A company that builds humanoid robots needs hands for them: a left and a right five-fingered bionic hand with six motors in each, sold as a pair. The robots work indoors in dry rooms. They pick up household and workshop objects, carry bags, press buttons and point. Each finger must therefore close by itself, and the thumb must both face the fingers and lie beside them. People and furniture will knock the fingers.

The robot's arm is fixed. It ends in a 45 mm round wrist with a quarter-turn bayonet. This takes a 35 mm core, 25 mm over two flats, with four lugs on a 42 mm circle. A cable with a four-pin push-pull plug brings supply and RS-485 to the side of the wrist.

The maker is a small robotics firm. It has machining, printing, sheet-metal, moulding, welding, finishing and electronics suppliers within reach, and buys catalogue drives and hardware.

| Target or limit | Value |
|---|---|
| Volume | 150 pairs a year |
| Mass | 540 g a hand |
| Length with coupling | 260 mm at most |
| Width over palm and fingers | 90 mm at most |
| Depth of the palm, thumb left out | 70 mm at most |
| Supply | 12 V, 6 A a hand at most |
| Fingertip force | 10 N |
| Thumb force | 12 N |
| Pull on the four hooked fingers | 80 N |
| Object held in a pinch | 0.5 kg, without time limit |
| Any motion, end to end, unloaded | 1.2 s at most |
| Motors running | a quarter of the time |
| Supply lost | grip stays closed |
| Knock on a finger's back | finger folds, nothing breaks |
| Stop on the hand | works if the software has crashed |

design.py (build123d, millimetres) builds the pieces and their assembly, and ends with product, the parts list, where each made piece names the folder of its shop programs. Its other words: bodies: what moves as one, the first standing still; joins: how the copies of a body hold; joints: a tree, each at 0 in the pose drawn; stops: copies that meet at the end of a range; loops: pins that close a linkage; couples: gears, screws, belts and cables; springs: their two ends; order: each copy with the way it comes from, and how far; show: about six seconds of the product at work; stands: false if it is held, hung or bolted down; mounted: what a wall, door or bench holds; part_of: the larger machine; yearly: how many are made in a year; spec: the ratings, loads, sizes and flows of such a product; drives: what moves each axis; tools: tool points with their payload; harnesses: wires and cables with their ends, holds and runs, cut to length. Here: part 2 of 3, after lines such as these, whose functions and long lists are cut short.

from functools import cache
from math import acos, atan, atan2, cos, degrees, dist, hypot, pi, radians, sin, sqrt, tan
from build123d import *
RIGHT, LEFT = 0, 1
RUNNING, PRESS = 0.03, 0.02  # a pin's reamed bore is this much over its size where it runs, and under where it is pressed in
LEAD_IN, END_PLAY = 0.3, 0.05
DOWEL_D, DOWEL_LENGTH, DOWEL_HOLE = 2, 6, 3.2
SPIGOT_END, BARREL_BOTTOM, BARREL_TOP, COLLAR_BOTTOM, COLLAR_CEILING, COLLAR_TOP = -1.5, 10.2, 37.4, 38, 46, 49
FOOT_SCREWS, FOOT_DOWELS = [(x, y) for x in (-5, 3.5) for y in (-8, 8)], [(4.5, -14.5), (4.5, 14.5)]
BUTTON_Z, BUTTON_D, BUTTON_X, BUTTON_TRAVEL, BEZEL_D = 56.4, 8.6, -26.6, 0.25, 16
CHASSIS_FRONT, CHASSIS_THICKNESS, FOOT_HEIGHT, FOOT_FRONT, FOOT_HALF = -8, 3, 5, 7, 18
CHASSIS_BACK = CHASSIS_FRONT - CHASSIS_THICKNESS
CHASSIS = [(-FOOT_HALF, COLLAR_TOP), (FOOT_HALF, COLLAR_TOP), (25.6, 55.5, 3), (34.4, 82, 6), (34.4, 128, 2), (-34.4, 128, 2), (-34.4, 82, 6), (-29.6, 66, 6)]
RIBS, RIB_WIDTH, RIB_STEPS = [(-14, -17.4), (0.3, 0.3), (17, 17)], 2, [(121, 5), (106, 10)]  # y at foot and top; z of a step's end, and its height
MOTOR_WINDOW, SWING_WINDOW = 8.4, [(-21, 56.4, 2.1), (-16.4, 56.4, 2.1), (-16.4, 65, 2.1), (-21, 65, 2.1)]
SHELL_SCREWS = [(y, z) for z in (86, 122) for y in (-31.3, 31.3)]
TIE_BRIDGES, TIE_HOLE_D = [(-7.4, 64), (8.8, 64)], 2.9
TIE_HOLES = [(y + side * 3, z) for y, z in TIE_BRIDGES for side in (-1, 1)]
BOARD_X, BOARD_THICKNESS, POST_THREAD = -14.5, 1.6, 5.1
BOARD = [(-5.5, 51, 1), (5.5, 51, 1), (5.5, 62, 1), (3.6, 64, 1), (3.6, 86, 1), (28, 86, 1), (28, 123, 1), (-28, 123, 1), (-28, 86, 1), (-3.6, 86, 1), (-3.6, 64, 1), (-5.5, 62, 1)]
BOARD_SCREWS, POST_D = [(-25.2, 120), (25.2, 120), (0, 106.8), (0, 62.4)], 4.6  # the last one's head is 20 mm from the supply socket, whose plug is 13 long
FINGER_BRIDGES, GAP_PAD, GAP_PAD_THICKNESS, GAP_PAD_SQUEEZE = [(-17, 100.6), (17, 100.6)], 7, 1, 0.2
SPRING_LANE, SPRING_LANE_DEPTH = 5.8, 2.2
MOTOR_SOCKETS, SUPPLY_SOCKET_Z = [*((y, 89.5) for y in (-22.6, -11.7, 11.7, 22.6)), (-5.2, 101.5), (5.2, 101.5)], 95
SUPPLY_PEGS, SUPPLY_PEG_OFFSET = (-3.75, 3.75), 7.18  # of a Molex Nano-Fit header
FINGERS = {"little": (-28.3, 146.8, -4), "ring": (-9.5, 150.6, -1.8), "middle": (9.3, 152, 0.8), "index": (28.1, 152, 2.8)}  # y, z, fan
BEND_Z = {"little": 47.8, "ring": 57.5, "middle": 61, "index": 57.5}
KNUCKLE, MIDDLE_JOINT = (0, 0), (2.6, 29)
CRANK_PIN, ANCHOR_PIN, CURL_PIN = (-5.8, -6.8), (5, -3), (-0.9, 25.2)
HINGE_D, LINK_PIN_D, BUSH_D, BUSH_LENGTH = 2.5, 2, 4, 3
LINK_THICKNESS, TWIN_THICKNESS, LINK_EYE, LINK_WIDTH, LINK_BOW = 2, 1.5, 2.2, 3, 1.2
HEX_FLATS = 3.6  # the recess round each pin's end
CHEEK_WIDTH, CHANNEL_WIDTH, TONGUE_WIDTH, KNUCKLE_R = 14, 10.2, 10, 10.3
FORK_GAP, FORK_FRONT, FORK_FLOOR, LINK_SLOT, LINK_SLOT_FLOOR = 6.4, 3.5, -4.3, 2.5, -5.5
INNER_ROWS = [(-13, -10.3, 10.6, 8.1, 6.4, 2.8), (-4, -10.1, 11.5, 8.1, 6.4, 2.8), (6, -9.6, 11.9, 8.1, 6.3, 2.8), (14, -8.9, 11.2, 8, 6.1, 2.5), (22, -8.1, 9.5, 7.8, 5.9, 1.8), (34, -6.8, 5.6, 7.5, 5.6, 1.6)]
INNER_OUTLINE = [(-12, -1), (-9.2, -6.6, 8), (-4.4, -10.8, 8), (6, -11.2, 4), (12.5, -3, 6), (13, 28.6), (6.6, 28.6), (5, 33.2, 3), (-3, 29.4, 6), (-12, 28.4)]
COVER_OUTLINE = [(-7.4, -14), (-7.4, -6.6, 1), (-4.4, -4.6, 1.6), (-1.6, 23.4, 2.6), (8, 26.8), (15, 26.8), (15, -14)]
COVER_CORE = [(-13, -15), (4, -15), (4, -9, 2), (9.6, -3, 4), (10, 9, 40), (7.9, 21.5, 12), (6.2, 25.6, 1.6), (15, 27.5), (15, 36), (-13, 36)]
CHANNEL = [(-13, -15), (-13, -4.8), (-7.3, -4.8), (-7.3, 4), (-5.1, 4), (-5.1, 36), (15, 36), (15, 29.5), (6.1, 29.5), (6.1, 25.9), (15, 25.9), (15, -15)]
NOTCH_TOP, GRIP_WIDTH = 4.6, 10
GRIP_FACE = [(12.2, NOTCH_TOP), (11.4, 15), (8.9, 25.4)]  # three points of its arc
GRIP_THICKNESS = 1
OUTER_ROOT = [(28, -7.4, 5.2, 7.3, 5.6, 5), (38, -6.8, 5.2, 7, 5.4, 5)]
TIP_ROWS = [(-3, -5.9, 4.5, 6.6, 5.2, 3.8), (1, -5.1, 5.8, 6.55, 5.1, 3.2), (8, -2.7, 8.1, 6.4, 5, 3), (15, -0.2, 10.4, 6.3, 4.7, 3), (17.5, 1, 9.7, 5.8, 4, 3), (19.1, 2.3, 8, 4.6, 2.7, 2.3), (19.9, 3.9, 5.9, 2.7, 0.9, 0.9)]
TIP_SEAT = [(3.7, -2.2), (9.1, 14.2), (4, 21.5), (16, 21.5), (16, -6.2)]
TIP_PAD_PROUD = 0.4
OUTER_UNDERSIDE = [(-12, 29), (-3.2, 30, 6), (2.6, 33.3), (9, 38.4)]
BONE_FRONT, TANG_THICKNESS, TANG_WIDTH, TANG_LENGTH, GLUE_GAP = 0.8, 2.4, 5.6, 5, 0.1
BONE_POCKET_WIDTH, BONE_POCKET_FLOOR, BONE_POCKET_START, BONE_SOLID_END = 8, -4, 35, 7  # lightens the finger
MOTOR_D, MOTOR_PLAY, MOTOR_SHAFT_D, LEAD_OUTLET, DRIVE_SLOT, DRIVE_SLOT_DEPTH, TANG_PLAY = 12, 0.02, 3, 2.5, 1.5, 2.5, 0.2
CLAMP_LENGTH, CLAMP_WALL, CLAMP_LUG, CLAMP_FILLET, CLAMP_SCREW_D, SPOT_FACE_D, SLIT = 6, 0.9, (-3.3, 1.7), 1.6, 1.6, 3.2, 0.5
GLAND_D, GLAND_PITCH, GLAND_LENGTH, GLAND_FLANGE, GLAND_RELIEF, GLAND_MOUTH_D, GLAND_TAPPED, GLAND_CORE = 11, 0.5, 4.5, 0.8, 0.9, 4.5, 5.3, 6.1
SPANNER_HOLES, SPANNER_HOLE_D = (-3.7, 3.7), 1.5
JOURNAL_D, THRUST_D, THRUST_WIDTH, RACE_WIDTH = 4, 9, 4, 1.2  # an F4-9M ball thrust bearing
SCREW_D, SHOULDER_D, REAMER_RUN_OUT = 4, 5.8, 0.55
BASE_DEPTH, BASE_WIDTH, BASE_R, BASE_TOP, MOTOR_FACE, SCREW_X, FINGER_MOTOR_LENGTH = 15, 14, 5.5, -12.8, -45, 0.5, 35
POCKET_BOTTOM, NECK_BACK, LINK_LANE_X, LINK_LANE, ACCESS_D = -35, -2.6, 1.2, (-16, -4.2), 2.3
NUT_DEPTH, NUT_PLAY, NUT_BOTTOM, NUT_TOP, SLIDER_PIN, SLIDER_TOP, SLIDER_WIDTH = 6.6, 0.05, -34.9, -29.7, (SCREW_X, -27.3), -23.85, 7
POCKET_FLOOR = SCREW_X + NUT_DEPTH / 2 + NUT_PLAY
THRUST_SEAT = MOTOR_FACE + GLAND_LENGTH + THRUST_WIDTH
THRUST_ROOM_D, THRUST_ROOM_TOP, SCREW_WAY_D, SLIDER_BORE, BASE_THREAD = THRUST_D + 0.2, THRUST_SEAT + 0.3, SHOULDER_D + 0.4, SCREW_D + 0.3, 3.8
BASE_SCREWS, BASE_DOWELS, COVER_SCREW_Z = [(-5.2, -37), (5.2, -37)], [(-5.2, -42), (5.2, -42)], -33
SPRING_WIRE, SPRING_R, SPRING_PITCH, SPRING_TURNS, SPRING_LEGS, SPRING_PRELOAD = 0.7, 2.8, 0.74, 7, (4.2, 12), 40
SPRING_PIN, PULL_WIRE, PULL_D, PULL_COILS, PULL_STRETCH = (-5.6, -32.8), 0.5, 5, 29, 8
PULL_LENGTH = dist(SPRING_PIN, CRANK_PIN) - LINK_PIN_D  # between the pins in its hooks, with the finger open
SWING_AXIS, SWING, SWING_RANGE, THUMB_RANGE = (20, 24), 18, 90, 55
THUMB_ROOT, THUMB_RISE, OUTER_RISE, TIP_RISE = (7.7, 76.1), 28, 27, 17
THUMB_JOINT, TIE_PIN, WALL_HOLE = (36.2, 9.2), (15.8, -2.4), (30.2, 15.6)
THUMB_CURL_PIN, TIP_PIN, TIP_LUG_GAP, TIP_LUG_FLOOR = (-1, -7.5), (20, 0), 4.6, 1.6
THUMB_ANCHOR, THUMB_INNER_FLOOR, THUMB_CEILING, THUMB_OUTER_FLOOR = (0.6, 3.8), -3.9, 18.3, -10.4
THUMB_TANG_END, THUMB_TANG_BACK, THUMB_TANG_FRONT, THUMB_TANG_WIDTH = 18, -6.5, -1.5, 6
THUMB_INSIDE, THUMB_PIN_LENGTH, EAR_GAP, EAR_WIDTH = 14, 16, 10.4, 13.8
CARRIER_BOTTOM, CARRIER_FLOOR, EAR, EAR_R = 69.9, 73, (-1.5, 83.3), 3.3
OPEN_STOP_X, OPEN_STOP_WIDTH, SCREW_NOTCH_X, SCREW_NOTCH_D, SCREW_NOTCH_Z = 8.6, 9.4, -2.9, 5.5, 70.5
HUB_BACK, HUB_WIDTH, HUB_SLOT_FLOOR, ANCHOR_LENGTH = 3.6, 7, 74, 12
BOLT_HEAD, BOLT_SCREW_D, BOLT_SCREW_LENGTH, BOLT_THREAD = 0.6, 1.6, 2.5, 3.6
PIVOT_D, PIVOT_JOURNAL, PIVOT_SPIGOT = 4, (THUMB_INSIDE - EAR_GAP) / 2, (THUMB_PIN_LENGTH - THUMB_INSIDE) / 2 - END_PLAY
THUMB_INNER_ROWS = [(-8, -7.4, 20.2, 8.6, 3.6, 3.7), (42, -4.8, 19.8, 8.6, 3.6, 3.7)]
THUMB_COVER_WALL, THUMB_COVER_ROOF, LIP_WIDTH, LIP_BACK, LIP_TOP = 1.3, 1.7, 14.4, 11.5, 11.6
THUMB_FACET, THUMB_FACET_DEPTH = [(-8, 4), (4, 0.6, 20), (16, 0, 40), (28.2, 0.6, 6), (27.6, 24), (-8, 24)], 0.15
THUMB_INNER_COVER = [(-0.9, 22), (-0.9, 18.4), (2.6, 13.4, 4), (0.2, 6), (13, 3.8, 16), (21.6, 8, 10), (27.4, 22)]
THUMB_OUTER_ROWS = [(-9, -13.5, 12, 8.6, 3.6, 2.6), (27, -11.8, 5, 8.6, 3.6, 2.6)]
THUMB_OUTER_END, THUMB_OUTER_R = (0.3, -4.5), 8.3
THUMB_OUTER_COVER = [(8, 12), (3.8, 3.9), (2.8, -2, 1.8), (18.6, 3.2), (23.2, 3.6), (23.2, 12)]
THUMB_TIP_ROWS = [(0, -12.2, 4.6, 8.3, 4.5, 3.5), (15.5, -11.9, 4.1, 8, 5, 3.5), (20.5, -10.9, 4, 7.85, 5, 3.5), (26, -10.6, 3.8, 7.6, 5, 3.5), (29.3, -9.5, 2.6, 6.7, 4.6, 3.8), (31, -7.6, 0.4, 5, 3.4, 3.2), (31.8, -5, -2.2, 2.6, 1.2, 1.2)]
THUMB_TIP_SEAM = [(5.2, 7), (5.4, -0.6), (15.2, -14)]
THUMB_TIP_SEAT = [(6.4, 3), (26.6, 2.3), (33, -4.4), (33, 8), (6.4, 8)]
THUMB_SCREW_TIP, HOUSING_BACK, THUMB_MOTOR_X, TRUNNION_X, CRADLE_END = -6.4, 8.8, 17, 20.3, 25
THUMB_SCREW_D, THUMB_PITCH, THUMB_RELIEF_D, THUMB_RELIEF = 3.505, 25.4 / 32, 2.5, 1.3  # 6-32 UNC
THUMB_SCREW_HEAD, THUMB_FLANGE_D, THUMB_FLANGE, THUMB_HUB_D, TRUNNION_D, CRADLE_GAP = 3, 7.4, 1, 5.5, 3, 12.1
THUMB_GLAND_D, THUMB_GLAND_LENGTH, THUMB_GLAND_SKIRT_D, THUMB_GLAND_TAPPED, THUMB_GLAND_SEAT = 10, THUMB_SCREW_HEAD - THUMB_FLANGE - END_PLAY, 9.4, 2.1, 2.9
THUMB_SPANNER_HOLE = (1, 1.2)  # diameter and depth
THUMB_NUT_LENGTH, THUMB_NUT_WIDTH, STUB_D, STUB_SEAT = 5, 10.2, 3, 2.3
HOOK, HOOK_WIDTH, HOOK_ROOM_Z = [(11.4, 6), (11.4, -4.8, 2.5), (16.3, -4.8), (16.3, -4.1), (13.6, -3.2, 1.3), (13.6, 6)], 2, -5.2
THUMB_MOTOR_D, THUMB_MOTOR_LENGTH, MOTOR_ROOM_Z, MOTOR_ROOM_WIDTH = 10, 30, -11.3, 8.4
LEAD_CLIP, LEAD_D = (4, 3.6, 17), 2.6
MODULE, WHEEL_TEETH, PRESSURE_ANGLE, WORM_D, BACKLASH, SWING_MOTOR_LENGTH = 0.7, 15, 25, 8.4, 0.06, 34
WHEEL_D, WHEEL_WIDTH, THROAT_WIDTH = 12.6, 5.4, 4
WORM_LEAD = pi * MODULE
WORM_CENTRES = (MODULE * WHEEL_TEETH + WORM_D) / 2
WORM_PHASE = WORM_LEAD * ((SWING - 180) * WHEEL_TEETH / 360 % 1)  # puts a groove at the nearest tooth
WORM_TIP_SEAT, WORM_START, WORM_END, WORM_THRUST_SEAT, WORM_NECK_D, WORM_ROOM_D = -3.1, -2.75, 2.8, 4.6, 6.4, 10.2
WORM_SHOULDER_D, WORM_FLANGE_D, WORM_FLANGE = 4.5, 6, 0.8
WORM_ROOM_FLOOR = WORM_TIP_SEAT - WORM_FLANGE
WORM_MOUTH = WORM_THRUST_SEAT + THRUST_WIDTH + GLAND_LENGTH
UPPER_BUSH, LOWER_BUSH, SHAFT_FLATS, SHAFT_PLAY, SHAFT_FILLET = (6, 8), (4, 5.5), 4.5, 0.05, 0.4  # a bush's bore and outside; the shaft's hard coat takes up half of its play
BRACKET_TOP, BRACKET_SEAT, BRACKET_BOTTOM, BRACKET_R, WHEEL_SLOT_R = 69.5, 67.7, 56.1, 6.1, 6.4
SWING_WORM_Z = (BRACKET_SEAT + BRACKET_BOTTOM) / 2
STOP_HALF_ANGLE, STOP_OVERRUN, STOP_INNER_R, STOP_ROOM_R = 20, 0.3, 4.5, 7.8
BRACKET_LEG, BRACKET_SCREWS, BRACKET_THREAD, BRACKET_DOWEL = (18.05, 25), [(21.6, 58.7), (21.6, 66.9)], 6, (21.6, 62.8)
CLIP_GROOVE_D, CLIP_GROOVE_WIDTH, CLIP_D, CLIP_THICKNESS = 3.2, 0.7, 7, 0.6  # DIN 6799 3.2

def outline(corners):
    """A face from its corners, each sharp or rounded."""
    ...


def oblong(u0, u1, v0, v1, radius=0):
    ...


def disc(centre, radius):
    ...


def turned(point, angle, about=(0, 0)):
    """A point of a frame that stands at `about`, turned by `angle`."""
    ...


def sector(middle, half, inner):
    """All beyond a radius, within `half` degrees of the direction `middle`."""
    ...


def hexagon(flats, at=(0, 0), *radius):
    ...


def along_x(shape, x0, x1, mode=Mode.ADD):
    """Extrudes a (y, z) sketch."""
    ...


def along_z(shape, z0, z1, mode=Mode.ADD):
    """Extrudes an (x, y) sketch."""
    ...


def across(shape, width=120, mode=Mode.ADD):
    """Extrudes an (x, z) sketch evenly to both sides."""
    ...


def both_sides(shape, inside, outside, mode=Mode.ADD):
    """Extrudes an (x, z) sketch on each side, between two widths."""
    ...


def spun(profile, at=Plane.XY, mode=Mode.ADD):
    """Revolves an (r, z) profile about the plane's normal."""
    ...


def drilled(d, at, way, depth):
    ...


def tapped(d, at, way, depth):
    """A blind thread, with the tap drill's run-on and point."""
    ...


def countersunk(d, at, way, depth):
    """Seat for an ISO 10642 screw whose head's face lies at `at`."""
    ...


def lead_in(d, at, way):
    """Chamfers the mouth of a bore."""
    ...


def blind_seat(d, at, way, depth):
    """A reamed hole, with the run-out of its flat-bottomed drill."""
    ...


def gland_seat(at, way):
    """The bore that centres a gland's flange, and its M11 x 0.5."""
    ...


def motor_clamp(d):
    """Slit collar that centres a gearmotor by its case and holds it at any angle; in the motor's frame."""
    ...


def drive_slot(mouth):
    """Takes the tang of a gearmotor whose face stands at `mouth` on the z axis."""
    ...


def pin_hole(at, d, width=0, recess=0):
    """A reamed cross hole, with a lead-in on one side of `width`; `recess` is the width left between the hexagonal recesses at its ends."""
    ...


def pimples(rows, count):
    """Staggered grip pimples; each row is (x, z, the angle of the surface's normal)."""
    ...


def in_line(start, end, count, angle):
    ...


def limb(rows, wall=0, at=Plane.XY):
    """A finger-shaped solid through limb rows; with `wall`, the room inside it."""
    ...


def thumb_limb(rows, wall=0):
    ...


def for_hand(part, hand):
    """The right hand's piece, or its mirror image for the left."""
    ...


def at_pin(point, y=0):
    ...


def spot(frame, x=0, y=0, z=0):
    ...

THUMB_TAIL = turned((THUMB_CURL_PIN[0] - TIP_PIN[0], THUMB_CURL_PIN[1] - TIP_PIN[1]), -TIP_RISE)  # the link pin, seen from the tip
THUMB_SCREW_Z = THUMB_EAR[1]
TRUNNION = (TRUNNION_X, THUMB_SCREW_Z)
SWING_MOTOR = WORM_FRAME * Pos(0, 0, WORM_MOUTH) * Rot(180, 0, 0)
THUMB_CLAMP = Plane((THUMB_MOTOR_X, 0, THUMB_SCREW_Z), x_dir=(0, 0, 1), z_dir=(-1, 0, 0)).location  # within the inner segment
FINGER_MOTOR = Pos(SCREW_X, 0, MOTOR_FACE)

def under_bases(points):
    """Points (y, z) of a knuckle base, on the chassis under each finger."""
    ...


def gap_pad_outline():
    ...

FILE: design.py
@cache
def make_chassis(hand=RIGHT):
    """Three ribs between the finger drives take the grip's moment down to the foot."""
    if hand == LEFT:
        return for_hand(make_chassis(), hand)
    foot, top, half = COLLAR_TOP + FOOT_HEIGHT, RIB_STEPS[0][0], RIB_WIDTH / 2
    with BuildSketch() as ribs:
        add(outline(oblong(-FOOT_HALF, FOOT_HALF, COLLAR_TOP, foot)))
        add([outline([(y0 - half, COLLAR_TOP), (y0 + half, COLLAR_TOP), (y1 + half, top), (y1 - half, top)]) for y0, y1 in RIBS])
        fillet(ribs.vertices().filter_by(lambda v: abs(v.Y - foot) < 0.01 and abs(v.X) < FOOT_HALF - 1), 2.1)
    with BuildSketch() as posts:  # the last is long, and backs the switch too
        with Locations(*BOARD_SCREWS[:-1]):
            Circle(POST_D / 2)
        SlotArc(Edge.make_line(BOARD_SCREWS[-1], (0, BUTTON_Z)), POST_D)
    with BuildPart() as chassis:
        along_x(CHASSIS, CHASSIS_BACK, CHASSIS_FRONT)
        along_x(oblong(-FOOT_HALF, FOOT_HALF, COLLAR_TOP, foot), CHASSIS_FRONT, FOOT_FRONT)
        for end, height in RIB_STEPS:
            along_x(ribs.sketch & outline(oblong(-40, 40, 40, end)), CHASSIS_FRONT, CHASSIS_FRONT + height)
        along_x(posts.sketch, BOARD_X, CHASSIS_BACK)
        for at in FINGER_BRIDGES:  # bosses that take the bridges' heat
            along_x(Pos(*at) * outline(gap_pad_outline()), BOARD_X + GAP_PAD_THICKNESS - GAP_PAD_SQUEEZE, CHASSIS_BACK)
        for at in BOARD_SCREWS:
            tapped(2, (BOARD_X, *at), (1, 0, 0), POST_THREAD)
        for at in SHELL_SCREWS:
            drilled(2, (CHASSIS_BACK, *at), (1, 0, 0), CHASSIS_THICKNESS)
        for x, y in FOOT_SCREWS:
            drilled(3, (x, y, COLLAR_TOP), (0, 0, 1), FOOT_HEIGHT)
        for x, y in FOOT_DOWELS:
            drilled(DOWEL_D - PRESS, (x, y, COLLAR_TOP), (0, 0, 1), FOOT_HEIGHT)
            lead_in(DOWEL_D - PRESS, (x, y, COLLAR_TOP), (0, 0, 1))
        window = oblong(-MOTOR_WINDOW / 2, MOTOR_WINDOW / 2, MOTOR_FACE - FINGER_MOTOR_LENGTH, MOTOR_FACE + 0.5, 2.1)  # for a motor's clamp and lead
        lane = oblong(-SPRING_LANE / 2, SPRING_LANE / 2, POCKET_BOTTOM - 0.5, 0, 2.1)  # for a finger's pull spring
        for *knuckle, fan in FINGERS.values():
            for corners, depth in ((window, CHASSIS_THICKNESS), (lane, SPRING_LANE_DEPTH)):
                along_x([(*turned(corner, -fan, knuckle), corner[2]) for corner in corners], CHASSIS_FRONT - depth, CHASSIS_FRONT, Mode.SUBTRACT)
        along_x(SWING_WINDOW, CHASSIS_BACK, CHASSIS_FRONT, Mode.SUBTRACT)
        for at in under_bases(BASE_SCREWS):
            countersunk(2, (CHASSIS_BACK, *at), (1, 0, 0), CHASSIS_THICKNESS)
        for at in BRACKET_SCREWS:
            countersunk(2.5, (CHASSIS_BACK, *at), (1, 0, 0), CHASSIS_THICKNESS)
        for at in (*under_bases(BASE_DOWELS), BRACKET_DOWEL):
            drilled(DOWEL_D - PRESS, (CHASSIS_FRONT, *at), (-1, 0, 0), CHASSIS_THICKNESS)
            lead_in(DOWEL_D - PRESS, (CHASSIS_FRONT, *at), (-1, 0, 0))
        for at in TIE_HOLES:
            drilled(TIE_HOLE_D, (CHASSIS_BACK, *at), (1, 0, 0), CHASSIS_THICKNESS)
    return chassis.part


def make_main_board():
    with BuildPart() as board:
        along_z([(z, y, r) for y, z, r in BOARD], 0, BOARD_THICKNESS)
        for y, z in BOARD_SCREWS:
            drilled(2.2, (z, y, 0), (0, 0, 1), BOARD_THICKNESS)
        for y in SUPPLY_PEGS:
            drilled(1.7, (SUPPLY_SOCKET_Z - SUPPLY_PEG_OFFSET, y, 0), (0, 0, 1), BOARD_THICKNESS)
    return board.part


# Fingers


def make_knuckle_base():
    """The round knuckle that carries a finger; under it, the housing of its screw drive."""
    front, half, side = BASE_DEPTH / 2, BASE_WIDTH / 2, CHANNEL_WIDTH / 2
    mouth, up = (SCREW_X, 0, MOTOR_FACE), (0, 0, 1)
    with BuildSketch() as tongue:
        Circle(KNUCKLE_R)
        add(outline([(NECK_BACK, -11), (11, -11), (11, 8.5), (1.6, 3.5, 4.1), (-3.5, 3.5, 3.4), (-3.5, -2, 2), (NECK_BACK, -3.4, 2)]), mode=Mode.INTERSECT)
        add(outline(oblong(NECK_BACK, front, BASE_TOP, -5)))
        fillet(tongue.vertices().filter_by(lambda v: v.X > front - 0.1 and BASE_TOP + 1 < v.Y < -5), 2.1)
    with BuildPart() as base:
        across(tongue.sketch, TONGUE_WIDTH)
        along_z([(-front, -half), (front, -half, BASE_R), (front, half, BASE_R), (-front, half)], MOTOR_FACE, BASE_TOP)
        add(FINGER_MOTOR * motor_clamp(MOTOR_D))
        along_x(oblong(-FORK_GAP / 2, FORK_GAP / 2, FORK_FLOOR, 15, 1.55), -front, FORK_FRONT, Mode.SUBTRACT)
        across(oblong(-15, 15, LINK_SLOT_FLOOR, 15), LINK_SLOT, Mode.SUBTRACT)
        along_x(oblong(-side, side, POCKET_BOTTOM, BASE_TOP, 1.55), -front, POCKET_FLOOR, Mode.SUBTRACT)
        for way in (-1, 1):  # lanes for the push links
            along_x(oblong(way * (SLIDER_WIDTH / 2 - NUT_PLAY), way * 15, *LINK_LANE, 1.55), -front, LINK_LANE_X, Mode.SUBTRACT)
        gland_seat(mouth, up)
        drilled(THRUST_ROOM_D, mouth, up, THRUST_ROOM_TOP - MOTOR_FACE)
        drilled(SCREW_WAY_D, mouth, up, POCKET_BOTTOM + 1 - MOTOR_FACE)
        blind_seat(BUSH_D - PRESS, (SCREW_X, 0, BASE_TOP), up, BUSH_LENGTH)
        pin_hole(KNUCKLE, BUSH_D - PRESS, TONGUE_WIDTH)
        pin_hole(ANCHOR_PIN, LINK_PIN_D - PRESS, TONGUE_WIDTH)
        pin_hole(SPRING_PIN, LINK_PIN_D - PRESS, BASE_WIDTH)
        for y, z in BASE_SCREWS:
            tapped(2, (-front, y, z), (1, 0, 0), BASE_THREAD)
        for y, z in BASE_DOWELS:
            blind_seat(DOWEL_D + RUNNING, (-front, y, z), (1, 0, 0), DOWEL_HOLE)
            lead_in(DOWEL_D + RUNNING, (-front, y, z), (1, 0, 0))
        drilled(2, (front, 0, COVER_SCREW_Z), (-1, 0, 0), 4)
    return base.part


def bush_profile(length):
    bore, r = (HINGE_D + RUNNING) / 2, BUSH_D / 2
    return [(bore, length), (r - LEAD_IN, length), (r, length - LEAD_IN), (r, 0), (bore, 0)]


def make_bush(length):
    """Bronze, pressed in."""
    with BuildPart() as bush:
        spun(bush_profile(length))
    return bush.part


def make_inner_segment():
    with BuildPart() as cheeks:
        across(COVER_OUTLINE)
        across(COVER_CORE, CHEEK_WIDTH, Mode.SUBTRACT)
    with BuildPart() as segment:
        add(limb(INNER_ROWS))
        across(INNER_OUTLINE, mode=Mode.INTERSECT)
        add(cheeks.part, mode=Mode.SUBTRACT)
        across(CHANNEL, CHANNEL_WIDTH, Mode.SUBTRACT)
        pin_hole(KNUCKLE, HINGE_D - PRESS, CHEEK_WIDTH)
        pin_hole(CRANK_PIN, LINK_PIN_D - PRESS)
        pin_hole(ANCHOR_PIN, ACCESS_D)  # lets the anchor pin in
        pin_hole(MIDDLE_JOINT, HINGE_D - PRESS, recess=CHEEK_WIDTH)
    return segment.part


def grip_section(over=0):
    """Side view of the pimpled pad on a finger cover."""
    outer, inner = ([(x + shift, z) for x, z in GRIP_FACE] for shift in (over, -GRIP_THICKNESS))
    with BuildSketch() as section:
        with BuildLine():
            ThreePointArc(*outer)
            Line(outer[-1], inner[-1])
            ThreePointArc(*inner)
            Line(inner[0], outer[0])
        make_face()
    return section.face()


def make_finger_cover():
    with BuildSketch() as grooves:
        for k in range(9):
            back = 2.8 + 1.4 * (k == 0) if k < 2 else 0.6
            front = 7.8 - 0.03 * k * k
            with Locations(((back + front) / 2, 2.6 * k - 2.4 + 0.22 * (back + front))):
                SlotOverall((front - back) / cos(radians(24)), 0.7, rotation=24)
    with BuildPart() as skin:
        across(grooves.sketch, 30)
        add(limb(INNER_ROWS, 0.25), mode=Mode.SUBTRACT)
    with BuildPart() as cover:
        add(limb(INNER_ROWS))
        across(INNER_OUTLINE, mode=Mode.INTERSECT)
        across([(x + GLUE_GAP, z - GLUE_GAP, *r) for x, z, *r in COVER_OUTLINE], mode=Mode.INTERSECT)
        across(COVER_CORE, CHEEK_WIDTH + GLUE_GAP, Mode.SUBTRACT)
        across(oblong(-15, 15, -15, NOTCH_TOP), CHANNEL_WIDTH + 0.4, Mode.SUBTRACT)
        across(grip_section(1), GRIP_WIDTH + 2 * GLUE_GAP, Mode.SUBTRACT)
        add(skin.part, mode=Mode.SUBTRACT)
        pin_hole(KNUCKLE, HINGE_D, recess=CHEEK_WIDTH)
    return cover.part


def make_finger_pad():
    arc = Edge.make_three_point_arc(*GRIP_FACE)
    stations = [0.06 + 0.88 * k / 11 for k in range(12)]
    with BuildPart() as pad:
        across(grip_section(), GRIP_WIDTH)
        pimples([((arc @ t).X, (arc @ t).Y, degrees(atan2((arc % t).Y, (arc % t).X)) - 90) for t in stations], 4)
    return pad.part


def outer_skin(bend):
    """The outer segment and its fingertip as one body."""
    with BuildPart() as skin:
        add(limb([*OUTER_ROOT, (bend + TIP_ROWS[0][0], *TIP_ROWS[0][1:])]))
        add(Pos(0, 0, bend) * limb(TIP_ROWS))
        across([*OUTER_UNDERSIDE, (9, 20), (-12, 20)], mode=Mode.SUBTRACT)
    return skin.part


def bone_outline(bend):
    return [(-12, 20), (BONE_FRONT, 20), (BONE_FRONT, bend - 3, 9), (-12, bend + 6.5)]


def tang(bend, gap=0, mode=Mode.ADD):
    back, top = BONE_FRONT - TANG_THICKNESS - gap, bend + TANG_LENGTH + 3 * gap
    across([(BONE_FRONT, bend - 10), (BONE_FRONT, top), (back, top), (back, bend - 1.3 + 2 * gap, 1.6), (back - 2.7, bend + 0.7 + 2 * gap), (back - 2.7, bend - 10)], TANG_WIDTH + 2 * gap, mode)


def make_outer_segment(finger="index"):
    bend = BEND_Z[finger]
    with BuildSketch() as lug:
        with Locations(MIDDLE_JOINT):
            Circle(3)
        with Locations(CURL_PIN):
            Circle(2.1)
        add(outline([(-2.95, 24.8), (0.3, 23.5), (4.3, 26.55), (2.6, 32), (BONE_FRONT, 32, 1.6), (BONE_FRONT, 34), (-4, 34), (-4, 30)]))
    with BuildPart() as segment:
        add(outer_skin(bend))
        across(bone_outline(bend), mode=Mode.INTERSECT)
        tang(bend)
        across(lug.sketch, TONGUE_WIDTH)
        along_x(oblong(-BONE_POCKET_WIDTH / 2, BONE_POCKET_WIDTH / 2, BONE_POCKET_START, bend - BONE_SOLID_END, 2.1), BONE_POCKET_FLOOR, BONE_FRONT, Mode.SUBTRACT)
        across([(-5, 20), (7, 20), (7, 32.6), (-3, 32.6), (-3, 29), (-5, 29)], LINK_THICKNESS + 0.7, Mode.SUBTRACT)
        pin_hole(MIDDLE_JOINT, BUSH_D - PRESS, TONGUE_WIDTH)
        lead_in(BUSH_D - PRESS, spot(at_pin(MIDDLE_JOINT, -TONGUE_WIDTH / 2)), (0, 1, 0))
        pin_hole(CURL_PIN, LINK_PIN_D - PRESS, TONGUE_WIDTH)
    return segment.part


def make_fingertip(finger="index"):
    bend = BEND_Z[finger]
    with BuildPart() as tip:
        add(outer_skin(bend))
        across(bone_outline(bend), mode=Mode.SUBTRACT)
        tang(bend, GLUE_GAP, Mode.SUBTRACT)
        across([(0.5, 34.4), (0.5, 31), (2.2, 31)], TONGUE_WIDTH + 2 * GLUE_GAP, Mode.SUBTRACT)  # clears the lug's root
        across([(x, bend + z) for x, z in TIP_SEAT], mode=Mode.SUBTRACT)
    return tip.part


def make_fingertip_pad():
    with BuildPart() as pad:
        add(Pos(TIP_PAD_PROUD, 0, 0) * limb(TIP_ROWS))
        across(TIP_SEAT, mode=Mode.INTERSECT)
        pimples(in_line((5.6, -0.9), (10.55, 14.2), 10, -18), 4)
        pimples([(10.5, 16.6, 22), (9.4, 18.25, 46), (7.8, 19.4, 66)], 3)
    return pad.part


def link(path, eye=LINK_EYE):
    """A flat link along an arc or line, with an eye at each end."""
    with BuildSketch() as shape:
        if len(path) == 3:
            SlotArc(Edge.make_three_point_arc(*path), LINK_WIDTH)
        else:
            SlotArc(Edge.make_line(*path), LINK_WIDTH)
        with Locations(path[0], path[-1]):
            Circle(eye)
    return shape.sketch


def make_push_link():
    """One on each side of the screw, next to the finger's cheeks."""
    with BuildPart() as push:
        extrude(link([SLIDER_PIN, CRANK_PIN]), TWIN_THICKNESS, dir=(0, 0, 1))
        with Locations(SLIDER_PIN):
            Hole(HINGE_D / 2)
        with Locations(CRANK_PIN):
            Hole((LINK_PIN_D + RUNNING) / 2)
    return push.part


def make_coupling_link():
    """Bowed round the return spring."""
    chord = Vector(*CURL_PIN) - Vector(*ANCHOR_PIN)
    middle = Vector(*ANCHOR_PIN) + chord / 2 + Vector(chord.Y, -chord.X).normalized() * LINK_BOW
    with BuildPart() as coupling:
        extrude(link([ANCHOR_PIN, middle, CURL_PIN]), LINK_THICKNESS, dir=(0, 0, 1))
        with Locations(ANCHOR_PIN, CURL_PIN):
            Hole((LINK_PIN_D + RUNNING) / 2)
    return coupling.part


def lead_screw_profile():
    tip, journal, r = HINGE_D / 2, JOURNAL_D / 2, SCREW_D / 2
    top, shoulder, end = BASE_TOP + BUSH_LENGTH, BASE_TOP - 2 * END_PLAY, MOTOR_FACE + 0.2
    return [(0, top), (tip - 0.3, top), (tip, top - 0.3), (tip, shoulder), (r - 0.2, shoulder), (r, shoulder - 0.2), (r, THRUST_SEAT + 2.1), (1.5, THRUST_SEAT + 2.1),
            (1.5, THRUST_SEAT + 0.8), (SHOULDER_D / 2, THRUST_SEAT + 0.8), (SHOULDER_D / 2, THRUST_SEAT), (journal, THRUST_SEAT), (journal, end), (0, end)]


def make_lead_screw():
    """M4 x 0.7: the lead angle of 3.6 degrees holds a grip without power."""
    with BuildPart() as screw:
        spun(lead_screw_profile())
        drive_slot(MOTOR_FACE)
    return screw.part


def gland_profile():
    bore, r, flange, neck = (JOURNAL_D + RUNNING) / 2, GLAND_D / 2, (MOTOR_D - MOTOR_PLAY) / 2, GLAND_FLANGE + GLAND_RELIEF
    return [(bore, GLAND_LENGTH), (r - LEAD_IN, GLAND_LENGTH), (r, GLAND_LENGTH - LEAD_IN), (r, neck), (r - 0.4, neck), (r - 0.4, GLAND_FLANGE), (flange, GLAND_FLANGE), (flange, 0), (bore, 0)]


def make_gland():
    """Screwed home on its flange, it backs a thrust bearing and guides the journal; in the motor's frame."""
    with BuildPart() as gland:
        spun(gland_profile())
        drilled(GLAND_MOUTH_D, (0, 0, 0), (0, 0, 1), DRIVE_SLOT_DEPTH)
        for x in SPANNER_HOLES:
            drilled(SPANNER_HOLE_D, (x, 0, 0), (0, 0, 1), GLAND_LENGTH)
    return gland.part


def make_drive_nut():
    """The pocket's floor keeps it from turning, and the pocket's lower end is the finger's open stop."""
    half = CHANNEL_WIDTH / 2 - NUT_PLAY
    with BuildPart() as nut:
        along_x([(-half, NUT_BOTTOM, 1.6), (half, NUT_BOTTOM, 1.6), (half, NUT_TOP, 0.5), (-half, NUT_TOP, 0.5)], SCREW_X - NUT_DEPTH / 2, SCREW_X + NUT_DEPTH / 2)
        drilled(SCREW_D, (SCREW_X, 0, NUT_BOTTOM), (0, 0, 1), NUT_TOP - NUT_BOTTOM)
    return nut.part


def make_slider():
    """The finger's two springs keep it on the nut with 3.5 N or more. A knock on the finger's back lifts it off, and the finger folds."""
    with BuildPart() as slider:
        across(oblong(SCREW_X - NUT_DEPTH / 2, SCREW_X + NUT_DEPTH / 2, NUT_TOP, SLIDER_TOP, 0.4), SLIDER_WIDTH)
        across(disc(SLIDER_PIN, (HINGE_D - NUT_PLAY) / 2), CHANNEL_WIDTH - 2 * NUT_PLAY)
        drilled(SLIDER_BORE, (SCREW_X, 0, NUT_TOP), (0, 0, 1), SLIDER_TOP - NUT_TOP)
    return slider.part


def spring_layout():
    """Angle at which the first leg leaves the coil, and the angle the coil winds from there to the second: the first lies on the fork's front wall, the second on the inner segment's floor."""
    r, (short, long) = SPRING_WIRE / 2, (hypot(SPRING_R, leg) for leg in SPRING_LEGS)
    first = degrees(acos((FORK_FRONT - r) / short) - acos(SPRING_R / short))
    second = degrees(acos((CHANNEL[4][0] + r) / long) + acos(SPRING_R / long))
    return first, 360 * SPRING_TURNS + (first - second) % 360


def spring_path():
    """Tip of the first leg, the coil, tip of the second leg; the coil's axis is z."""
    first, wrap = spring_layout()
    height = SPRING_PITCH * wrap / 360
    coil = Pos(0, 0, height / 2) * Rot(0, 0, first) * Rot(180, 0, 0) * Edge.make_helix(SPRING_PITCH, height, SPRING_R)
    return Vector(*turned((SPRING_R, SPRING_LEGS[0]), first), height / 2), coil, Vector(*turned((SPRING_R, -SPRING_LEGS[1]), first - wrap), -height / 2)

def make_return_spring():
    """Torsion spring round the knuckle's bush. It gives 12 N mm open and 33 closed."""
    start, coil, end = spring_path()
    with BuildPart() as spring:
        with BuildLine():
            Line(start, coil @ 0)
            add(coil)
            Line(coil @ 1, end)
        with BuildSketch(Plane(start, z_dir=coil % 0)):
            Circle(SPRING_WIRE / 2)
        sweep()
    return spring.part


def make_pull_spring():
    """Music wire, hooked over the crank pin and a pin in the base: 2.9 to 5.3 N. Both springs open the finger with 29 to 76 N mm, against 9 of its weight."""
    with BuildPart() as spring:
        spun(oblong(PULL_D / 2 - PULL_WIRE, PULL_D / 2, 0, PULL_LENGTH))
    return spring.part


# Thumb


def make_swing_bracket(hand=RIGHT):
    """Carries the swing shaft in two bushes, the wheel between them, the worm and its motor. A tooth on top ends the swing both ways."""
    x, y = SWING_AXIS
    worm_x, r, face, slot, wall = x - WORM_CENTRES, BRACKET_R, y - WORM_MOUTH, WHEEL_WIDTH / 2 + 0.1, MOTOR_D / 2 + 1
    mouth, inward, (near, far) = (worm_x, face, SWING_WORM_Z), (0, 1, 0), BRACKET_LEG
    with BuildSketch() as collar_room:
        Circle(STOP_ROOM_R)
        add(sector(180 + SWING_RANGE / 2, STOP_HALF_ANGLE, STOP_INNER_R), mode=Mode.SUBTRACT)
        for radius, corner in ((STOP_ROOM_R, 1.55), (STOP_INNER_R, 0.9)):
            fillet(collar_room.vertices().filter_by(lambda v: v.X < 0 and abs(hypot(v.X, v.Y) - radius) < 0.01), corner)
    with BuildPart() as bracket:
        along_z([(CHASSIS_FRONT, near), (worm_x - wall, near, 1.6), (worm_x - wall, face), (worm_x + wall, face), (worm_x + wall, y - r, 1.6), (x + r, y - r, r), (x + r, y + r, r),
                 (worm_x - wall + 0.8, y + r, 3), (worm_x - wall + 0.8, far, 2), (CHASSIS_FRONT, far)], BRACKET_BOTTOM, BRACKET_TOP)
        along_z(oblong(worm_x - wall, worm_x + wall, face, face + GLAND_TAPPED), SWING_WORM_Z - wall, BRACKET_BOTTOM)
        add(SWING_MOTOR * motor_clamp(MOTOR_D))
        along_z(Pos(x, y) * collar_room.sketch, BRACKET_SEAT, BRACKET_TOP, Mode.SUBTRACT)
        along_x(oblong(y - WHEEL_SLOT_R - 1, y + 10, SWING_WORM_Z - slot, SWING_WORM_Z + slot, 1.55), x - WHEEL_SLOT_R, x + 10, Mode.SUBTRACT)
        gland_seat(mouth, inward)
        drilled(WORM_ROOM_D, mouth, inward, WORM_MOUTH - WORM_ROOM_FLOOR)
        drilled(BUSH_D - PRESS, mouth, inward, 25)
        lead_in(BUSH_D - PRESS, (worm_x, y - WORM_ROOM_FLOOR, SWING_WORM_Z), inward)
        drilled(UPPER_BUSH[1], (x, y, BRACKET_SEAT), (0, 0, -1), BUSH_LENGTH + 1)
        lead_in(UPPER_BUSH[1], (x, y, BRACKET_SEAT), (0, 0, -1))
        drilled(LOWER_BUSH[1], (x, y, BRACKET_BOTTOM), (0, 0, 1), BUSH_LENGTH + 1)
        lead_in(LOWER_BUSH[1], (x, y, BRACKET_BOTTOM), (0, 0, 1))
        for at in BRACKET_SCREWS:
            tapped(2.5, (CHASSIS_FRONT, *at), (1, 0, 0), BRACKET_THREAD)
        blind_seat(DOWEL_D + RUNNING, (CHASSIS_FRONT, *BRACKET_DOWEL), (1, 0, 0), DOWEL_HOLE)
        lead_in(DOWEL_D + RUNNING, (CHASSIS_FRONT, *BRACKET_DOWEL), (1, 0, 0))
    return for_hand(bracket.part, hand)


def swing_shaft_profile():
    upper, lower = ((bush[0] - SHAFT_PLAY) / 2 for bush in (UPPER_BUSH, LOWER_BUSH))
    groove, step, collar = BRACKET_BOTTOM - CLIP_GROOVE_WIDTH, BRACKET_BOTTOM + BUSH_LENGTH + 0.3, BRACKET_SEAT + END_PLAY
    end = groove - 0.6
    return [(0, end), (lower - 0.2, end), (lower, end + 0.2), (lower, groove), (CLIP_GROOVE_D / 2, groove), (CLIP_GROOVE_D / 2, BRACKET_BOTTOM), (lower, BRACKET_BOTTOM),
            (lower, step, SHAFT_FILLET), (upper - LEAD_IN, step), (upper, step + LEAD_IN), (upper, collar, SHAFT_FILLET), (STOP_INNER_R - 0.5, collar), (0, collar)]


def make_thumb_carrier():
    x, z = THUMB_ROOT
    back, front = EAR[0] - EAR_R, EAR[0] + EAR_R
    with BuildSketch() as collar:  # its two horns meet the bracket's tooth
        Circle(BRACKET_R)
        add(sector(180, STOP_HALF_ANGLE + SWING_RANGE / 2 + STOP_OVERRUN, STOP_INNER_R - 0.4), mode=Mode.SUBTRACT)
        fillet(collar.vertices().filter_by(lambda v: hypot(v.X, v.Y) < STOP_INNER_R), 1.55)
    with BuildPart() as carrier:
        across([(back, CARRIER_BOTTOM), (3.4, CARRIER_BOTTOM), (x + 3.3, z - 2, 3), (x + 3.3, z + 5.8, 4), (front, z + 5.8, 1.6), (front, EAR[1] + EAR_R, EAR_R - 0.3), (back, EAR[1] + EAR_R, EAR_R - 0.3)], EAR_WIDTH)
        along_x(oblong(-EAR_GAP / 2, EAR_GAP / 2, CARRIER_FLOOR, 100, 3.1), -10, HUB_BACK, Mode.SUBTRACT)
        # slots for the links, the thumb's open stop, room for the screw's tip, and the swing shaft
        both_sides(oblong(-10, 20, HUB_SLOT_FLOOR, 95), HUB_WIDTH, EAR_GAP, Mode.SUBTRACT)
        across([(0, CARRIER_BOTTOM), (OPEN_STOP_X, CARRIER_BOTTOM), (OPEN_STOP_X, CARRIER_FLOOR), (0, CARRIER_FLOOR)], OPEN_STOP_WIDTH)
        drilled(SCREW_NOTCH_D, (SCREW_NOTCH_X, 0, SCREW_NOTCH_Z), (0, 0, 1), 10)
        spun(swing_shaft_profile())
        along_z(collar.sketch, BRACKET_SEAT + END_PLAY, CARRIER_BOTTOM)
        both_sides(oblong(-4, 4, 50, BRACKET_SEAT - BUSH_LENGTH), SHAFT_FLATS - SHAFT_PLAY, 8, Mode.SUBTRACT)
        pin_hole(THUMB_ROOT, HINGE_D + RUNNING, EAR_WIDTH)
        pin_hole(turned(THUMB_ANCHOR, THUMB_RISE, THUMB_ROOT), LINK_PIN_D + SHAFT_PLAY, EAR_WIDTH)
        pin_hole(EAR, STUB_D + RUNNING)
    return carrier.part


def thumb_channel(floor, width, end):
    """The room inside a thumb segment, open at the top; behind its joint only the side plates are left."""
    along_z(oblong(-20, end, -width / 2, width / 2, 2.1), floor, 30, Mode.SUBTRACT)
    along_z(oblong(-20, -1, -THUMB_INSIDE / 2, THUMB_INSIDE / 2, 2.1), -20, 0, Mode.SUBTRACT)


def make_thumb_inner_segment():
    (x, z), floor, seat = THUMB_JOINT, THUMB_INNER_FLOOR, (TRUNNION_D + NUT_PLAY) / 2
    with BuildSketch() as side:
        Circle(6)
        add(outline([(-1.4, -5.8), (4.6, -9), (35, -9), (35, 2), (33.2, 12), (32.5, 22), (0, 22), (0, 0), (-1.4, 0)]))  # the chamfered heel clears the palm's ledge
        add(outline([(-5, 22), (-5, 6), *THUMB_INNER_COVER[3:]]), mode=Mode.SUBTRACT)
        add(disc(turned(THUMB_OUTER_END, OUTER_RISE, THUMB_JOINT), THUMB_OUTER_R + 0.9), mode=Mode.SUBTRACT)
    with BuildSketch() as lip:  # it backs the cover and seats the drive's trunnions
        add(outline([(LIP_BACK, 0), (CRADLE_END, 0), (CRADLE_END, LIP_TOP), (LIP_BACK, LIP_TOP, 2)]))
        with Locations((TRUNNION_X, THUMB_SCREW_Z + 2)):
            SlotCenterToCenter(4, 2 * seat, rotation=90, mode=Mode.SUBTRACT)
    with BuildPart() as segment:
        add(thumb_limb(THUMB_INNER_ROWS))
        across(side.sketch, mode=Mode.INTERSECT)
        both_sides(THUMB_FACET, 2 * (THUMB_INNER_ROWS[0][3] - THUMB_FACET_DEPTH), 30, Mode.SUBTRACT)
        across(lip.sketch, LIP_WIDTH)
        # tongues for the outer segment, and room for the drive and its hook
        across([(25.5, floor), (30.8, floor), (x + 4.6, z + 0.6, 3), (x, z + 4.4, 3), (25.5, z + 4.4)], EAR_WIDTH)
        thumb_channel(floor, THUMB_INSIDE, LIP_BACK)
        thumb_channel(floor, CRADLE_GAP, CRADLE_END)
        along_x(oblong(-EAR_GAP / 2, EAR_GAP / 2, floor, THUMB_CEILING, 2.1), 20, 50, Mode.SUBTRACT)
        along_z(oblong(9, 19, -2.2, 2.2, 2.1), HOOK_ROOM_Z, floor, Mode.SUBTRACT)
        for at in ((0, 0), TIE_PIN, WALL_HOLE):
            pin_hole(at, HINGE_D + RUNNING, recess=THUMB_PIN_LENGTH)
        pin_hole(THUMB_JOINT, PIVOT_D + RUNNING)
    return segment.part


def make_thumb_housing():
    """Holds screw and motor in line, and rocks on its trunnions so that the screw is never bent. Its hook passes under the tie bolt."""
    r, length, bore = THUMB_MOTOR_D / 2 + CLAMP_WALL, THUMB_MOTOR_X - HOUSING_BACK, (THRUST_D + RUNNING) / 2
    floor, journal, nose = THUMB_SCREW_HEAD + THRUST_WIDTH, (JOURNAL_D + RUNNING) / 2, EAR_GAP / 2 - 0.2
    with BuildPart() as housing:
        spun([(0, 0), (r, 0), (r, length - 0.9), (nose, length - 0.9), (nose, length), (0, length)], Plane(THUMB_CLAMP))
        across(HOOK, HOOK_WIDTH)
        spun([(0, 0), (bore, 0), (bore, floor), (journal, floor), (journal, length), (0, length)], Plane(THUMB_CLAMP), Mode.SUBTRACT)
        for d, depth in ((THUMB_GLAND_D, THUMB_GLAND_TAPPED), (THUMB_GLAND_D - GLAND_PITCH, THUMB_GLAND_SEAT)):  # M10 x 0.5, and the step that seats the gland
            drilled(d, THUMB_CLAMP.position, (-1, 0, 0), depth)
        add(THUMB_CLAMP * motor_clamp(THUMB_MOTOR_D))
        both_sides(disc(TRUNNION, TRUNNION_D / 2 + 0.6), THUMB_MOTOR_D + 0.6, CRADLE_GAP - 4 * NUT_PLAY)
        both_sides(disc(TRUNNION, TRUNNION_D / 2), THUMB_MOTOR_D + 0.6, LIP_WIDTH - 2 * NUT_PLAY)
    return housing.part


def thumb_cover(rows, side, first, last, count):
    (x0, _, z0, *_), (x1, _, z1, *_) = rows
    slope = (z1 - z0) / (x1 - x0)
    with BuildPart() as cover:
        add(thumb_limb(rows))
        across(side, mode=Mode.INTERSECT)
        add(Pos(0, 0, THUMB_COVER_WALL - THUMB_COVER_ROOF) * thumb_limb(rows, THUMB_COVER_WALL), mode=Mode.SUBTRACT)
        pimples(in_line((first, z0 + slope * (first - x0)), (last, z0 + slope * (last - x0)), count, 90 + degrees(atan(slope))), 4)
    return cover.part


def make_thumb_inner_cover():
    x, y, z = LEAD_CLIP
    with BuildSketch() as clip:  # a rib with a seat for the motor's lead on each side, clear of the nut
        add(outline(oblong(-6.2, 6.2, z - 1.5, z + 2.2)))
        for side in (-y, y):
            add([disc((side, z), LEAD_D / 2), outline(oblong(side - 1, side + 1, z - 2, z))], mode=Mode.SUBTRACT)
    with BuildPart() as cover:
        add(thumb_cover(THUMB_INNER_ROWS, THUMB_INNER_COVER, 1.2, 22.5, 12))
        along_x(clip.face(), x - 1.5, x + 1.5)
    return cover.part


def make_thumb_outer_segment():
    with BuildSketch() as side:
        add(disc(THUMB_OUTER_END, THUMB_OUTER_R))
        add(outline([(-1.6, -15), (21.2, -15), (22.2, -9.5, 8), (25.2, 1.2, 3), (21.5, 4.2), (0.3, 3.8), (-1.6, -5)]))
        add(outline(THUMB_OUTER_COVER), mode=Mode.SUBTRACT)
    with BuildPart() as segment:
        add(thumb_limb(THUMB_OUTER_ROWS))
        across(side.sketch, mode=Mode.INTERSECT)
        thumb_channel(THUMB_OUTER_FLOOR, THUMB_INSIDE, 50)
        thumb_channel(MOTOR_ROOM_Z, MOTOR_ROOM_WIDTH, 10)
        pin_hole((0, 0), HINGE_D - PRESS, recess=THUMB_PIN_LENGTH)
        for at in (THUMB_CURL_PIN, TIP_PIN):
            pin_hole(at, HINGE_D, recess=THUMB_PIN_LENGTH)
    return segment.part


def make_thumb_outer_cover():
    with BuildPart() as cover:
        add(thumb_cover(THUMB_OUTER_ROWS, THUMB_OUTER_COVER, 8.5, 21.5, 8))
        # skirts that lap the side plates
        both_sides([(7, -0.3), (15, 2.3), (15, 6), (7, 7.5)], CRADLE_GAP, 15)
        both_sides([(7, -2.6), (15, 0), (15, 3), (7, 3)], CRADLE_GAP, THUMB_INSIDE - 2 * GLUE_GAP)
    return cover.part


def make_thumb_tip_base():
    """Bolted twice into the outer segment; its tang carries the tip."""
    with BuildSketch() as tail:
        SlotArc(Edge.make_line(THUMB_TAIL, (0, -4.4)), 2 * LINK_EYE)
    with BuildPart() as base:
        add(thumb_limb(THUMB_TIP_ROWS))
        across([THUMB_TIP_SEAM[1], THUMB_TIP_SEAM[2], (0, -14), (4.8, -2.8)], mode=Mode.INTERSECT)
        across([(-2.8, 2.6, 2.5), (-2.8, -6), (5.4, -8.6), THUMB_TIP_SEAM[1], (5.3, 2)], EAR_WIDTH)
        along_x(oblong(-TIP_LUG_GAP / 2, TIP_LUG_GAP / 2, TIP_LUG_FLOOR, 10), -5, 6, Mode.SUBTRACT)
        # the tang, and a tail on each side of the motor
        across([(0, THUMB_TANG_BACK), (11.6, -9.15), (9.7, THUMB_TANG_BACK, 1.6), (THUMB_TANG_END, THUMB_TANG_BACK, 1), (THUMB_TANG_END, THUMB_TANG_FRONT, 1), (0, THUMB_TANG_FRONT)], THUMB_TANG_WIDTH)
        across(tail.sketch, EAR_WIDTH)
        along_z(oblong(-30, -2.8, -EAR_GAP / 2, EAR_GAP / 2, 3.1), -15, 15, Mode.SUBTRACT)
        for at in ((0, 0), THUMB_TAIL):
            pin_hole(at, HINGE_D, EAR_WIDTH)
    return base.part


def make_thumb_tip():
    with BuildPart() as tip:
        add(thumb_limb(THUMB_TIP_ROWS))
        across([*THUMB_TIP_SEAM, (-5, -14), (-5, 7)], mode=Mode.SUBTRACT)
        back, front, end = THUMB_TANG_BACK - GLUE_GAP, THUMB_TANG_FRONT + GLUE_GAP, THUMB_TANG_END + 0.3
        across([(11, back - 3.9), (13.2, back), (end, back), (end, front), (8, front), (4, front + 1.5)], THUMB_TANG_WIDTH + 2 * GLUE_GAP, Mode.SUBTRACT)
        across(THUMB_TIP_SEAT, mode=Mode.SUBTRACT)
    return tip.part


def make_thumb_pad():
    with BuildPart() as pad:
        add(Pos(0, 0, TIP_PAD_PROUD) * thumb_limb(THUMB_TIP_ROWS))
        across(THUMB_TIP_SEAT, mode=Mode.INTERSECT)
        pimples(in_line((8, 4.75), (25, 4.25), 10, 88), 4)
        pimples([(27.2, 4, 78), (29.1, 3.15, 55), (30.5, 1.7, 35)], 3)
    return pad.part


def make_thumb_link():
    """Crossed link that curls the outer segment."""
    end = turned(THUMB_CURL_PIN, OUTER_RISE, THUMB_JOINT)
    with BuildPart() as crossed:
        with BuildSketch():
            add(outline([(-0.2, 2.4), (4.5, 0.5, 3), (end[0], 0.5), (end[0], 3.3), (5.2, 3.3, 3), (1.2, 5.2)]))
            for at, eye, d in ((THUMB_ANCHOR, LINK_EYE - 0.1, LINK_PIN_D + RUNNING), (end, LINK_EYE, HINGE_D)):
                with Locations(at):
                    Circle(eye)
                    Circle(d / 2, mode=Mode.SUBTRACT)
        extrude(amount=TWIN_THICKNESS)
    return crossed.part


def thumb_screw_profile():
    r, neck, journal, flange, hub = THUMB_SCREW_D / 2, THUMB_RELIEF_D / 2, JOURNAL_D / 2, THUMB_FLANGE_D / 2, (THUMB_HUB_D - RUNNING) / 2
    tip, nose, back = THUMB_MOTOR_X - THUMB_SCREW_TIP, THUMB_MOTOR_X - HOUSING_BACK, THUMB_SCREW_HEAD - THUMB_FLANGE
    return [(0, tip), (r - 0.4, tip), (r, tip - 0.4), (r, nose + THUMB_RELIEF), (neck, nose + THUMB_RELIEF), (neck, nose), (journal, nose),
            (journal, THUMB_SCREW_HEAD), (flange, THUMB_SCREW_HEAD), (flange, back), (hub, back), (hub, 0.2), (0, 0.2)]


def make_thumb_screw():
    """In its motor's frame; self-locking at 4.8 degrees. A grip pulls its flange against the thrust bearing, and a push seats it on the gland."""
    with BuildPart() as screw:
        spun(thumb_screw_profile())
        with BuildSketch():
            SlotCenterToCenter(MOTOR_SHAFT_D, DRIVE_SLOT)
        extrude(amount=DRIVE_SLOT_DEPTH, mode=Mode.SUBTRACT)
    return screw.part


def thumb_gland_profile():
    r, skirt, cup, bore = THUMB_GLAND_D / 2, THUMB_GLAND_SKIRT_D / 2, THUMB_FLANGE_D / 2 + 0.2, (THUMB_HUB_D + RUNNING) / 2
    return [(cup, THUMB_GLAND_SEAT), (skirt, THUMB_GLAND_SEAT), (skirt, THUMB_GLAND_LENGTH + 0.1), (r, THUMB_GLAND_LENGTH), (r, 0), (bore, 0), (bore, THUMB_GLAND_LENGTH), (cup, THUMB_GLAND_LENGTH)]


def make_thumb_gland():
    """Screwed home on its skirt, it shuts the screw's flange in the housing, so that no thrust reaches the motor."""
    d, depth = THUMB_SPANNER_HOLE
    with BuildPart() as gland:
        spun(thumb_gland_profile())
        for x in SPANNER_HOLES:
            drilled(d, (x, 0, 0), (0, 0, 1), depth)
    return gland.part


def make_thumb_nut():
    """Turns on two stub pins between the carrier's ears. Their seats are blind and leave the thread whole."""
    with BuildPart() as nut:
        across(oblong(-THUMB_NUT_LENGTH / 2, THUMB_NUT_LENGTH / 2, -NUT_DEPTH / 2, NUT_DEPTH / 2, 0.5), THUMB_NUT_WIDTH)
        drilled(THUMB_SCREW_D, (-5, 0, 0), (1, 0, 0), 10)
        for side in (-1, 1):
            blind_seat(HINGE_D - PRESS, (0, side * THUMB_NUT_WIDTH / 2, 0), (0, -side, 0), STUB_SEAT)
    return nut.part


def stub_pin_profile():
    r, journal, end = HINGE_D / 2, (STUB_D - RUNNING) / 2, (THUMB_NUT_WIDTH - EAR_WIDTH) / 2 + END_PLAY
    return [(0, STUB_SEAT), (r - LEAD_IN, STUB_SEAT), (r, STUB_SEAT - LEAD_IN), (r, 0), (journal, 0), (journal, end), (0, end)]


def make_stub_pin():
    """Pressed into the thumb nut up to its shoulder."""
    with BuildPart() as pin:
        spun(stub_pin_profile())
    return pin.part


def bolt_profile():
    r, head = (HINGE_D - RUNNING) / 2, HEX_FLATS / 2 + 0.1
    return [(0, THUMB_PIN_LENGTH), (r - 0.15, THUMB_PIN_LENGTH), (r, THUMB_PIN_LENGTH - 0.15), (r, 0), (head, 0), (head, -BOLT_HEAD), (0, -BOLT_HEAD)]


def make_thumb_bolt():
    """Its head keys it in one side plate's recess; a screw in its end closes the other."""
    with BuildPart() as bolt:
        spun(bolt_profile())
        along_z(hexagon(HEX_FLATS - 0.1), -1, 20, Mode.INTERSECT)
        tapped(BOLT_SCREW_D, (0, 0, THUMB_PIN_LENGTH), (0, 0, -1), BOLT_THREAD)
    return bolt.part


def pivot_stud_profile():
    r, journal = HINGE_D / 2, (PIVOT_D - RUNNING) / 2
    return [(0, PIVOT_SPIGOT), (r - 0.1, PIVOT_SPIGOT), (r, PIVOT_SPIGOT - 0.2), (r, 0), (journal - 0.1, 0), (journal, -0.2), (journal, -PIVOT_JOURNAL), (0, -PIVOT_JOURNAL)]


def make_pivot_stud():
    """Goes in from inside, through a tongue of the inner segment. A screw draws its spigot into the outer segment's plate and clamps its shoulder there.
    It can leave neither way, as the motor lies behind it."""
    with BuildPart() as stud:
        spun(pivot_stud_profile())
        drilled(BOLT_SCREW_D, (0, 0, PIVOT_SPIGOT), (0, 0, -1), PIVOT_SPIGOT + PIVOT_JOURNAL)
    return stud.part


def worm_bush_profile():
    *body, (r, _), (bore, _) = bush_profile(BUSH_LENGTH)
    return [*body, (r, WORM_FLANGE), (WORM_FLANGE_D / 2, WORM_FLANGE), (WORM_FLANGE_D / 2, 0), (bore, 0)]


def make_worm_bush():
    """Pressed in from the motor's side; its flange lies on the bracket's wall and takes the worm's thrust."""
    with BuildPart() as bush:
        spun(worm_bush_profile())
    return bush.part


def worm_shaft_profile():
    tip, journal, boss, shoulder = HINGE_D / 2, JOURNAL_D / 2, WORM_SHOULDER_D / 2, WORM_TIP_SEAT + END_PLAY
    end, back = WORM_TIP_SEAT - BUSH_LENGTH, WORM_MOUTH - 0.2
    return [(0, end), (tip - 0.3, end), (tip, end + 0.3), (tip, shoulder), (boss, shoulder), (boss, WORM_START), (WORM_NECK_D / 2, WORM_START),
            (WORM_NECK_D / 2, WORM_THRUST_SEAT), (journal, WORM_THRUST_SEAT), (journal, back), (0, back)]


def make_worm():
    """Hardened and polished; single start, right-handed, self-locking at 4.8 degrees."""
    tip, root, flank = WORM_D / 2 + MODULE, WORM_D / 2 - 1.25 * MODULE, tan(radians(PRESSURE_ANGLE))
    narrow, wide = WORM_LEAD / 4 - 1.25 * MODULE * flank, WORM_LEAD / 4 + (MODULE + 0.2) * flank
    section = Plane.XZ * outline([(root, -narrow), (tip + 0.2, -wide), (tip + 0.2, wide), (root, narrow)])
    groove = Solid.sweep(section, Edge.make_helix(WORM_LEAD, WORM_LEAD, WORM_D / 2), is_frenet=True)
    with BuildPart() as worm:
        along_z(Rot(0, 0, 45) * disc((0, 0), tip), WORM_START, WORM_END)
        for k in range(-2, 2):
            add(Pos(0, 0, WORM_PHASE + k * WORM_LEAD) * groove, mode=Mode.SUBTRACT)
        spun(worm_shaft_profile())
        drive_slot(WORM_MOUTH)
    return worm.part


def wheel_flank(z, side, share):
    """Where the worm's thread touches a flank of the gap on the x axis, at height z; `share` runs from the thread's crest (0) to beyond the wheel's rim (1)."""
    pitch_r, slope = MODULE * WHEEL_TEETH / 2, tan(radians(PRESSURE_ANGLE))
    reach = (1 - share) * sqrt((WORM_D / 2 + MODULE) ** 2 - z * z) + share * (WORM_D / 2 - 1.25 * MODULE)
    r = hypot(reach, z)
    along = side * (WORM_LEAD / 4 + BACKLASH / 2 - (r - WORM_D / 2) * slope) + MODULE / 2 * atan2(z, reach)
    touch = (reach - WORM_D / 2) / (side * slope * reach / r + MODULE / 2 * z / r ** 2)
    return turned((WORM_CENTRES - reach, touch), degrees((along - touch) / pitch_r))


def wheel_gap(z):
    """Section of that gap."""
    root = WORM_CENTRES - sqrt((WORM_D / 2 + 1.2 * MODULE) ** 2 - z * z)
    low, high = ([wheel_flank(z, side, share) for share in (0, 0.4, 0.6, 0.8, 1)] for side in (-1, 1))
    with BuildSketch(Plane.XY.offset(z)) as gap:
        with BuildLine():
            Spline(low)
            Polyline(low[-1], (WHEEL_D, low[-1][1]), (WHEEL_D, high[-1][1]), high[-1])
            Spline(high)
            Polyline(high[0], (root, high[0][1]), (root, low[0][1]), low[0])
        make_face()
    return gap.sketch
